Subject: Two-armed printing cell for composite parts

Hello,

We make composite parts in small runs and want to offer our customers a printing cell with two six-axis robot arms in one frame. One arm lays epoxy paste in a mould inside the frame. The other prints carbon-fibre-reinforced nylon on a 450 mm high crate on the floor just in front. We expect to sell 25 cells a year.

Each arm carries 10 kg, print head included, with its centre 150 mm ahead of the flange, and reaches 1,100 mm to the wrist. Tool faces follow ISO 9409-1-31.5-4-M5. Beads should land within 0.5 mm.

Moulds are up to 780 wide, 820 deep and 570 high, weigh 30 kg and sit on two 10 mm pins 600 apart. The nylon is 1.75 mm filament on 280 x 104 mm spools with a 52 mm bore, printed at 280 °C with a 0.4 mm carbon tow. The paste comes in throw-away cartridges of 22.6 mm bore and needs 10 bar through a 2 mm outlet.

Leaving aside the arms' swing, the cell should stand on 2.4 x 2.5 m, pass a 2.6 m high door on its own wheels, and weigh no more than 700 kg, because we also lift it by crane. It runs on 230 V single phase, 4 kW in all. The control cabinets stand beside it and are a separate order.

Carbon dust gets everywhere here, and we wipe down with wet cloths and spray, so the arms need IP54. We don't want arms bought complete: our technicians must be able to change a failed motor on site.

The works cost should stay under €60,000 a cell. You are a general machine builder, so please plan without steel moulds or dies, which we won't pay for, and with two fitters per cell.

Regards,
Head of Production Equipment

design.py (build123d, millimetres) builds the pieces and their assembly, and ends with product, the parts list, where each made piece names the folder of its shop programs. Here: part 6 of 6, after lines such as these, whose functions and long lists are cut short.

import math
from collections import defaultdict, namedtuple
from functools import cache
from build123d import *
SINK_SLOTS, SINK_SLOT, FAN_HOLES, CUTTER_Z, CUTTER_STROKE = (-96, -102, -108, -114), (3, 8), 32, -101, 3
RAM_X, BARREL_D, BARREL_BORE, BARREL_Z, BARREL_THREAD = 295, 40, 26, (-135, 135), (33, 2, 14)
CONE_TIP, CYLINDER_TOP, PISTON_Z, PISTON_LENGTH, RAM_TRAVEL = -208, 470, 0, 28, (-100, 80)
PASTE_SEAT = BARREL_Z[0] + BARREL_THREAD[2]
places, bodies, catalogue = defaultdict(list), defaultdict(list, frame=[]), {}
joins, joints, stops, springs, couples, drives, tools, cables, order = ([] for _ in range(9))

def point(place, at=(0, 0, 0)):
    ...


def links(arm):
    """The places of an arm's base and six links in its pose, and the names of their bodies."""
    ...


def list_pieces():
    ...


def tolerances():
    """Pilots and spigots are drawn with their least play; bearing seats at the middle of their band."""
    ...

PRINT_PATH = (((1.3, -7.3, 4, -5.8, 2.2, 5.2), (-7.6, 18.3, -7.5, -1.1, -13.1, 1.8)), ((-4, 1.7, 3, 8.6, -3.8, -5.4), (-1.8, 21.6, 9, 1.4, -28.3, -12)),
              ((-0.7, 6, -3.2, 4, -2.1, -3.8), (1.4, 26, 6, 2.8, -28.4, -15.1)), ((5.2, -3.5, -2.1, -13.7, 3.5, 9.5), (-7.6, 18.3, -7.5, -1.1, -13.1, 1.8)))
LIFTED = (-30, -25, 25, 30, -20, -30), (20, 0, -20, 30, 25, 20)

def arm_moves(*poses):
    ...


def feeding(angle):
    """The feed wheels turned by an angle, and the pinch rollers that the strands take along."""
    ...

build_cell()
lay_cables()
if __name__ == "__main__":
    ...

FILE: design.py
    product = {
        "name": "Dual-arm composite printing robot cell",
        "yearly": 25,
        "pieces": list_pieces(),
        "bodies": bodies,
        "joins": joins,
        # The ranges are the bare arms'. With a head on, the controller keeps A5 within 100 degrees either way, short of where the chassis meets
        # the forearm, and A4 and A6 within half a turn for the hose
        "joints": joints,
        "stops": stops,
        "springs": springs,
        "couples": couples,
        "drives": drives,
        "tools": tools,
        # Rails. Each arm's controller (230 V, 2 kVA, own cabinet) holds six servo stages on a 325 V link, 15 A peak for A1 and A2, 8 A for A3,
        # 4 A for A4 to A6, and a 24 V 3 A brake rail; its two-channel stop circuit cuts both, and the heads' rail. From the motor socket one power lead
        # goes straight to each motor: phases, brake, and an earth core to its frame. Each resolver has its own screened lead to the converter
        # (24 V 0.2 A), which hangs on the data socket. A 4 mm2 earth wire goes from the motor socket to the connector plate and from lug to lug through
        # column, upper arm, elbow and forearm; others go to the arm posts, and through the hoses to the heads.
        # Each head has a 24 V 20 A supply, which blows its 8 A fuse, and takes it and RS-485 through the hose to J1 and J2 of its board. That drives the feed motors
        # (J3, J4) or the ram (J4), the 70 W heater and its thermal fuse (J5), fan (J6) and cutter (J7, 2.5 A fuse), and reads the Pt1000 (J8), the pyrometer (J9, with the fan
        # on a 0.5 A fuse) and the motors' encoders (J10).
        # The 18 mm motor cable holds the 36 cores of the six power leads and the earth wire, in a screen.
        "cables": cables,
        # The motor leads are threaded as each joint is built, and get their plugs afterwards
        "order": order,
        "beside": ["Crate-1", "Printed part-1"],
        "show": [
            *[{"move": {**arm_moves(*poses), **feeding(360 * k), "spool": 20 * k, "bobbin": -74 * k, "ram": RAM_TRAVEL[0] * k / len(PRINT_PATH)}, "seconds": 0.9} for k, poses in enumerate(PRINT_PATH, 1)],
            {"move": {"cutter": CUTTER_STROKE}, "seconds": 0.2},
            {"move": {"cutter": 0, **arm_moves(*LIFTED)}, "seconds": 1.5},
            {"move": arm_moves((0,) * 6, (0,) * 6), "seconds": 1.5},
        ],
        "tolerances": tolerances(),
        "spec": {"grams": 620000, "volts": 230, "watts": 4000, "hot": {"Heater cartridge-1": 280},
                 "flows": [{"of": "epoxy paste", "bar": 10, "bore": 2, "in": point(links("rear")[0][6], (RAM_X, 0, PASTE_SEAT + 2.5)),
                            "out": point(links("rear")[0][6], (RAM_X, 0, CONE_TIP + 2))}]},
    }
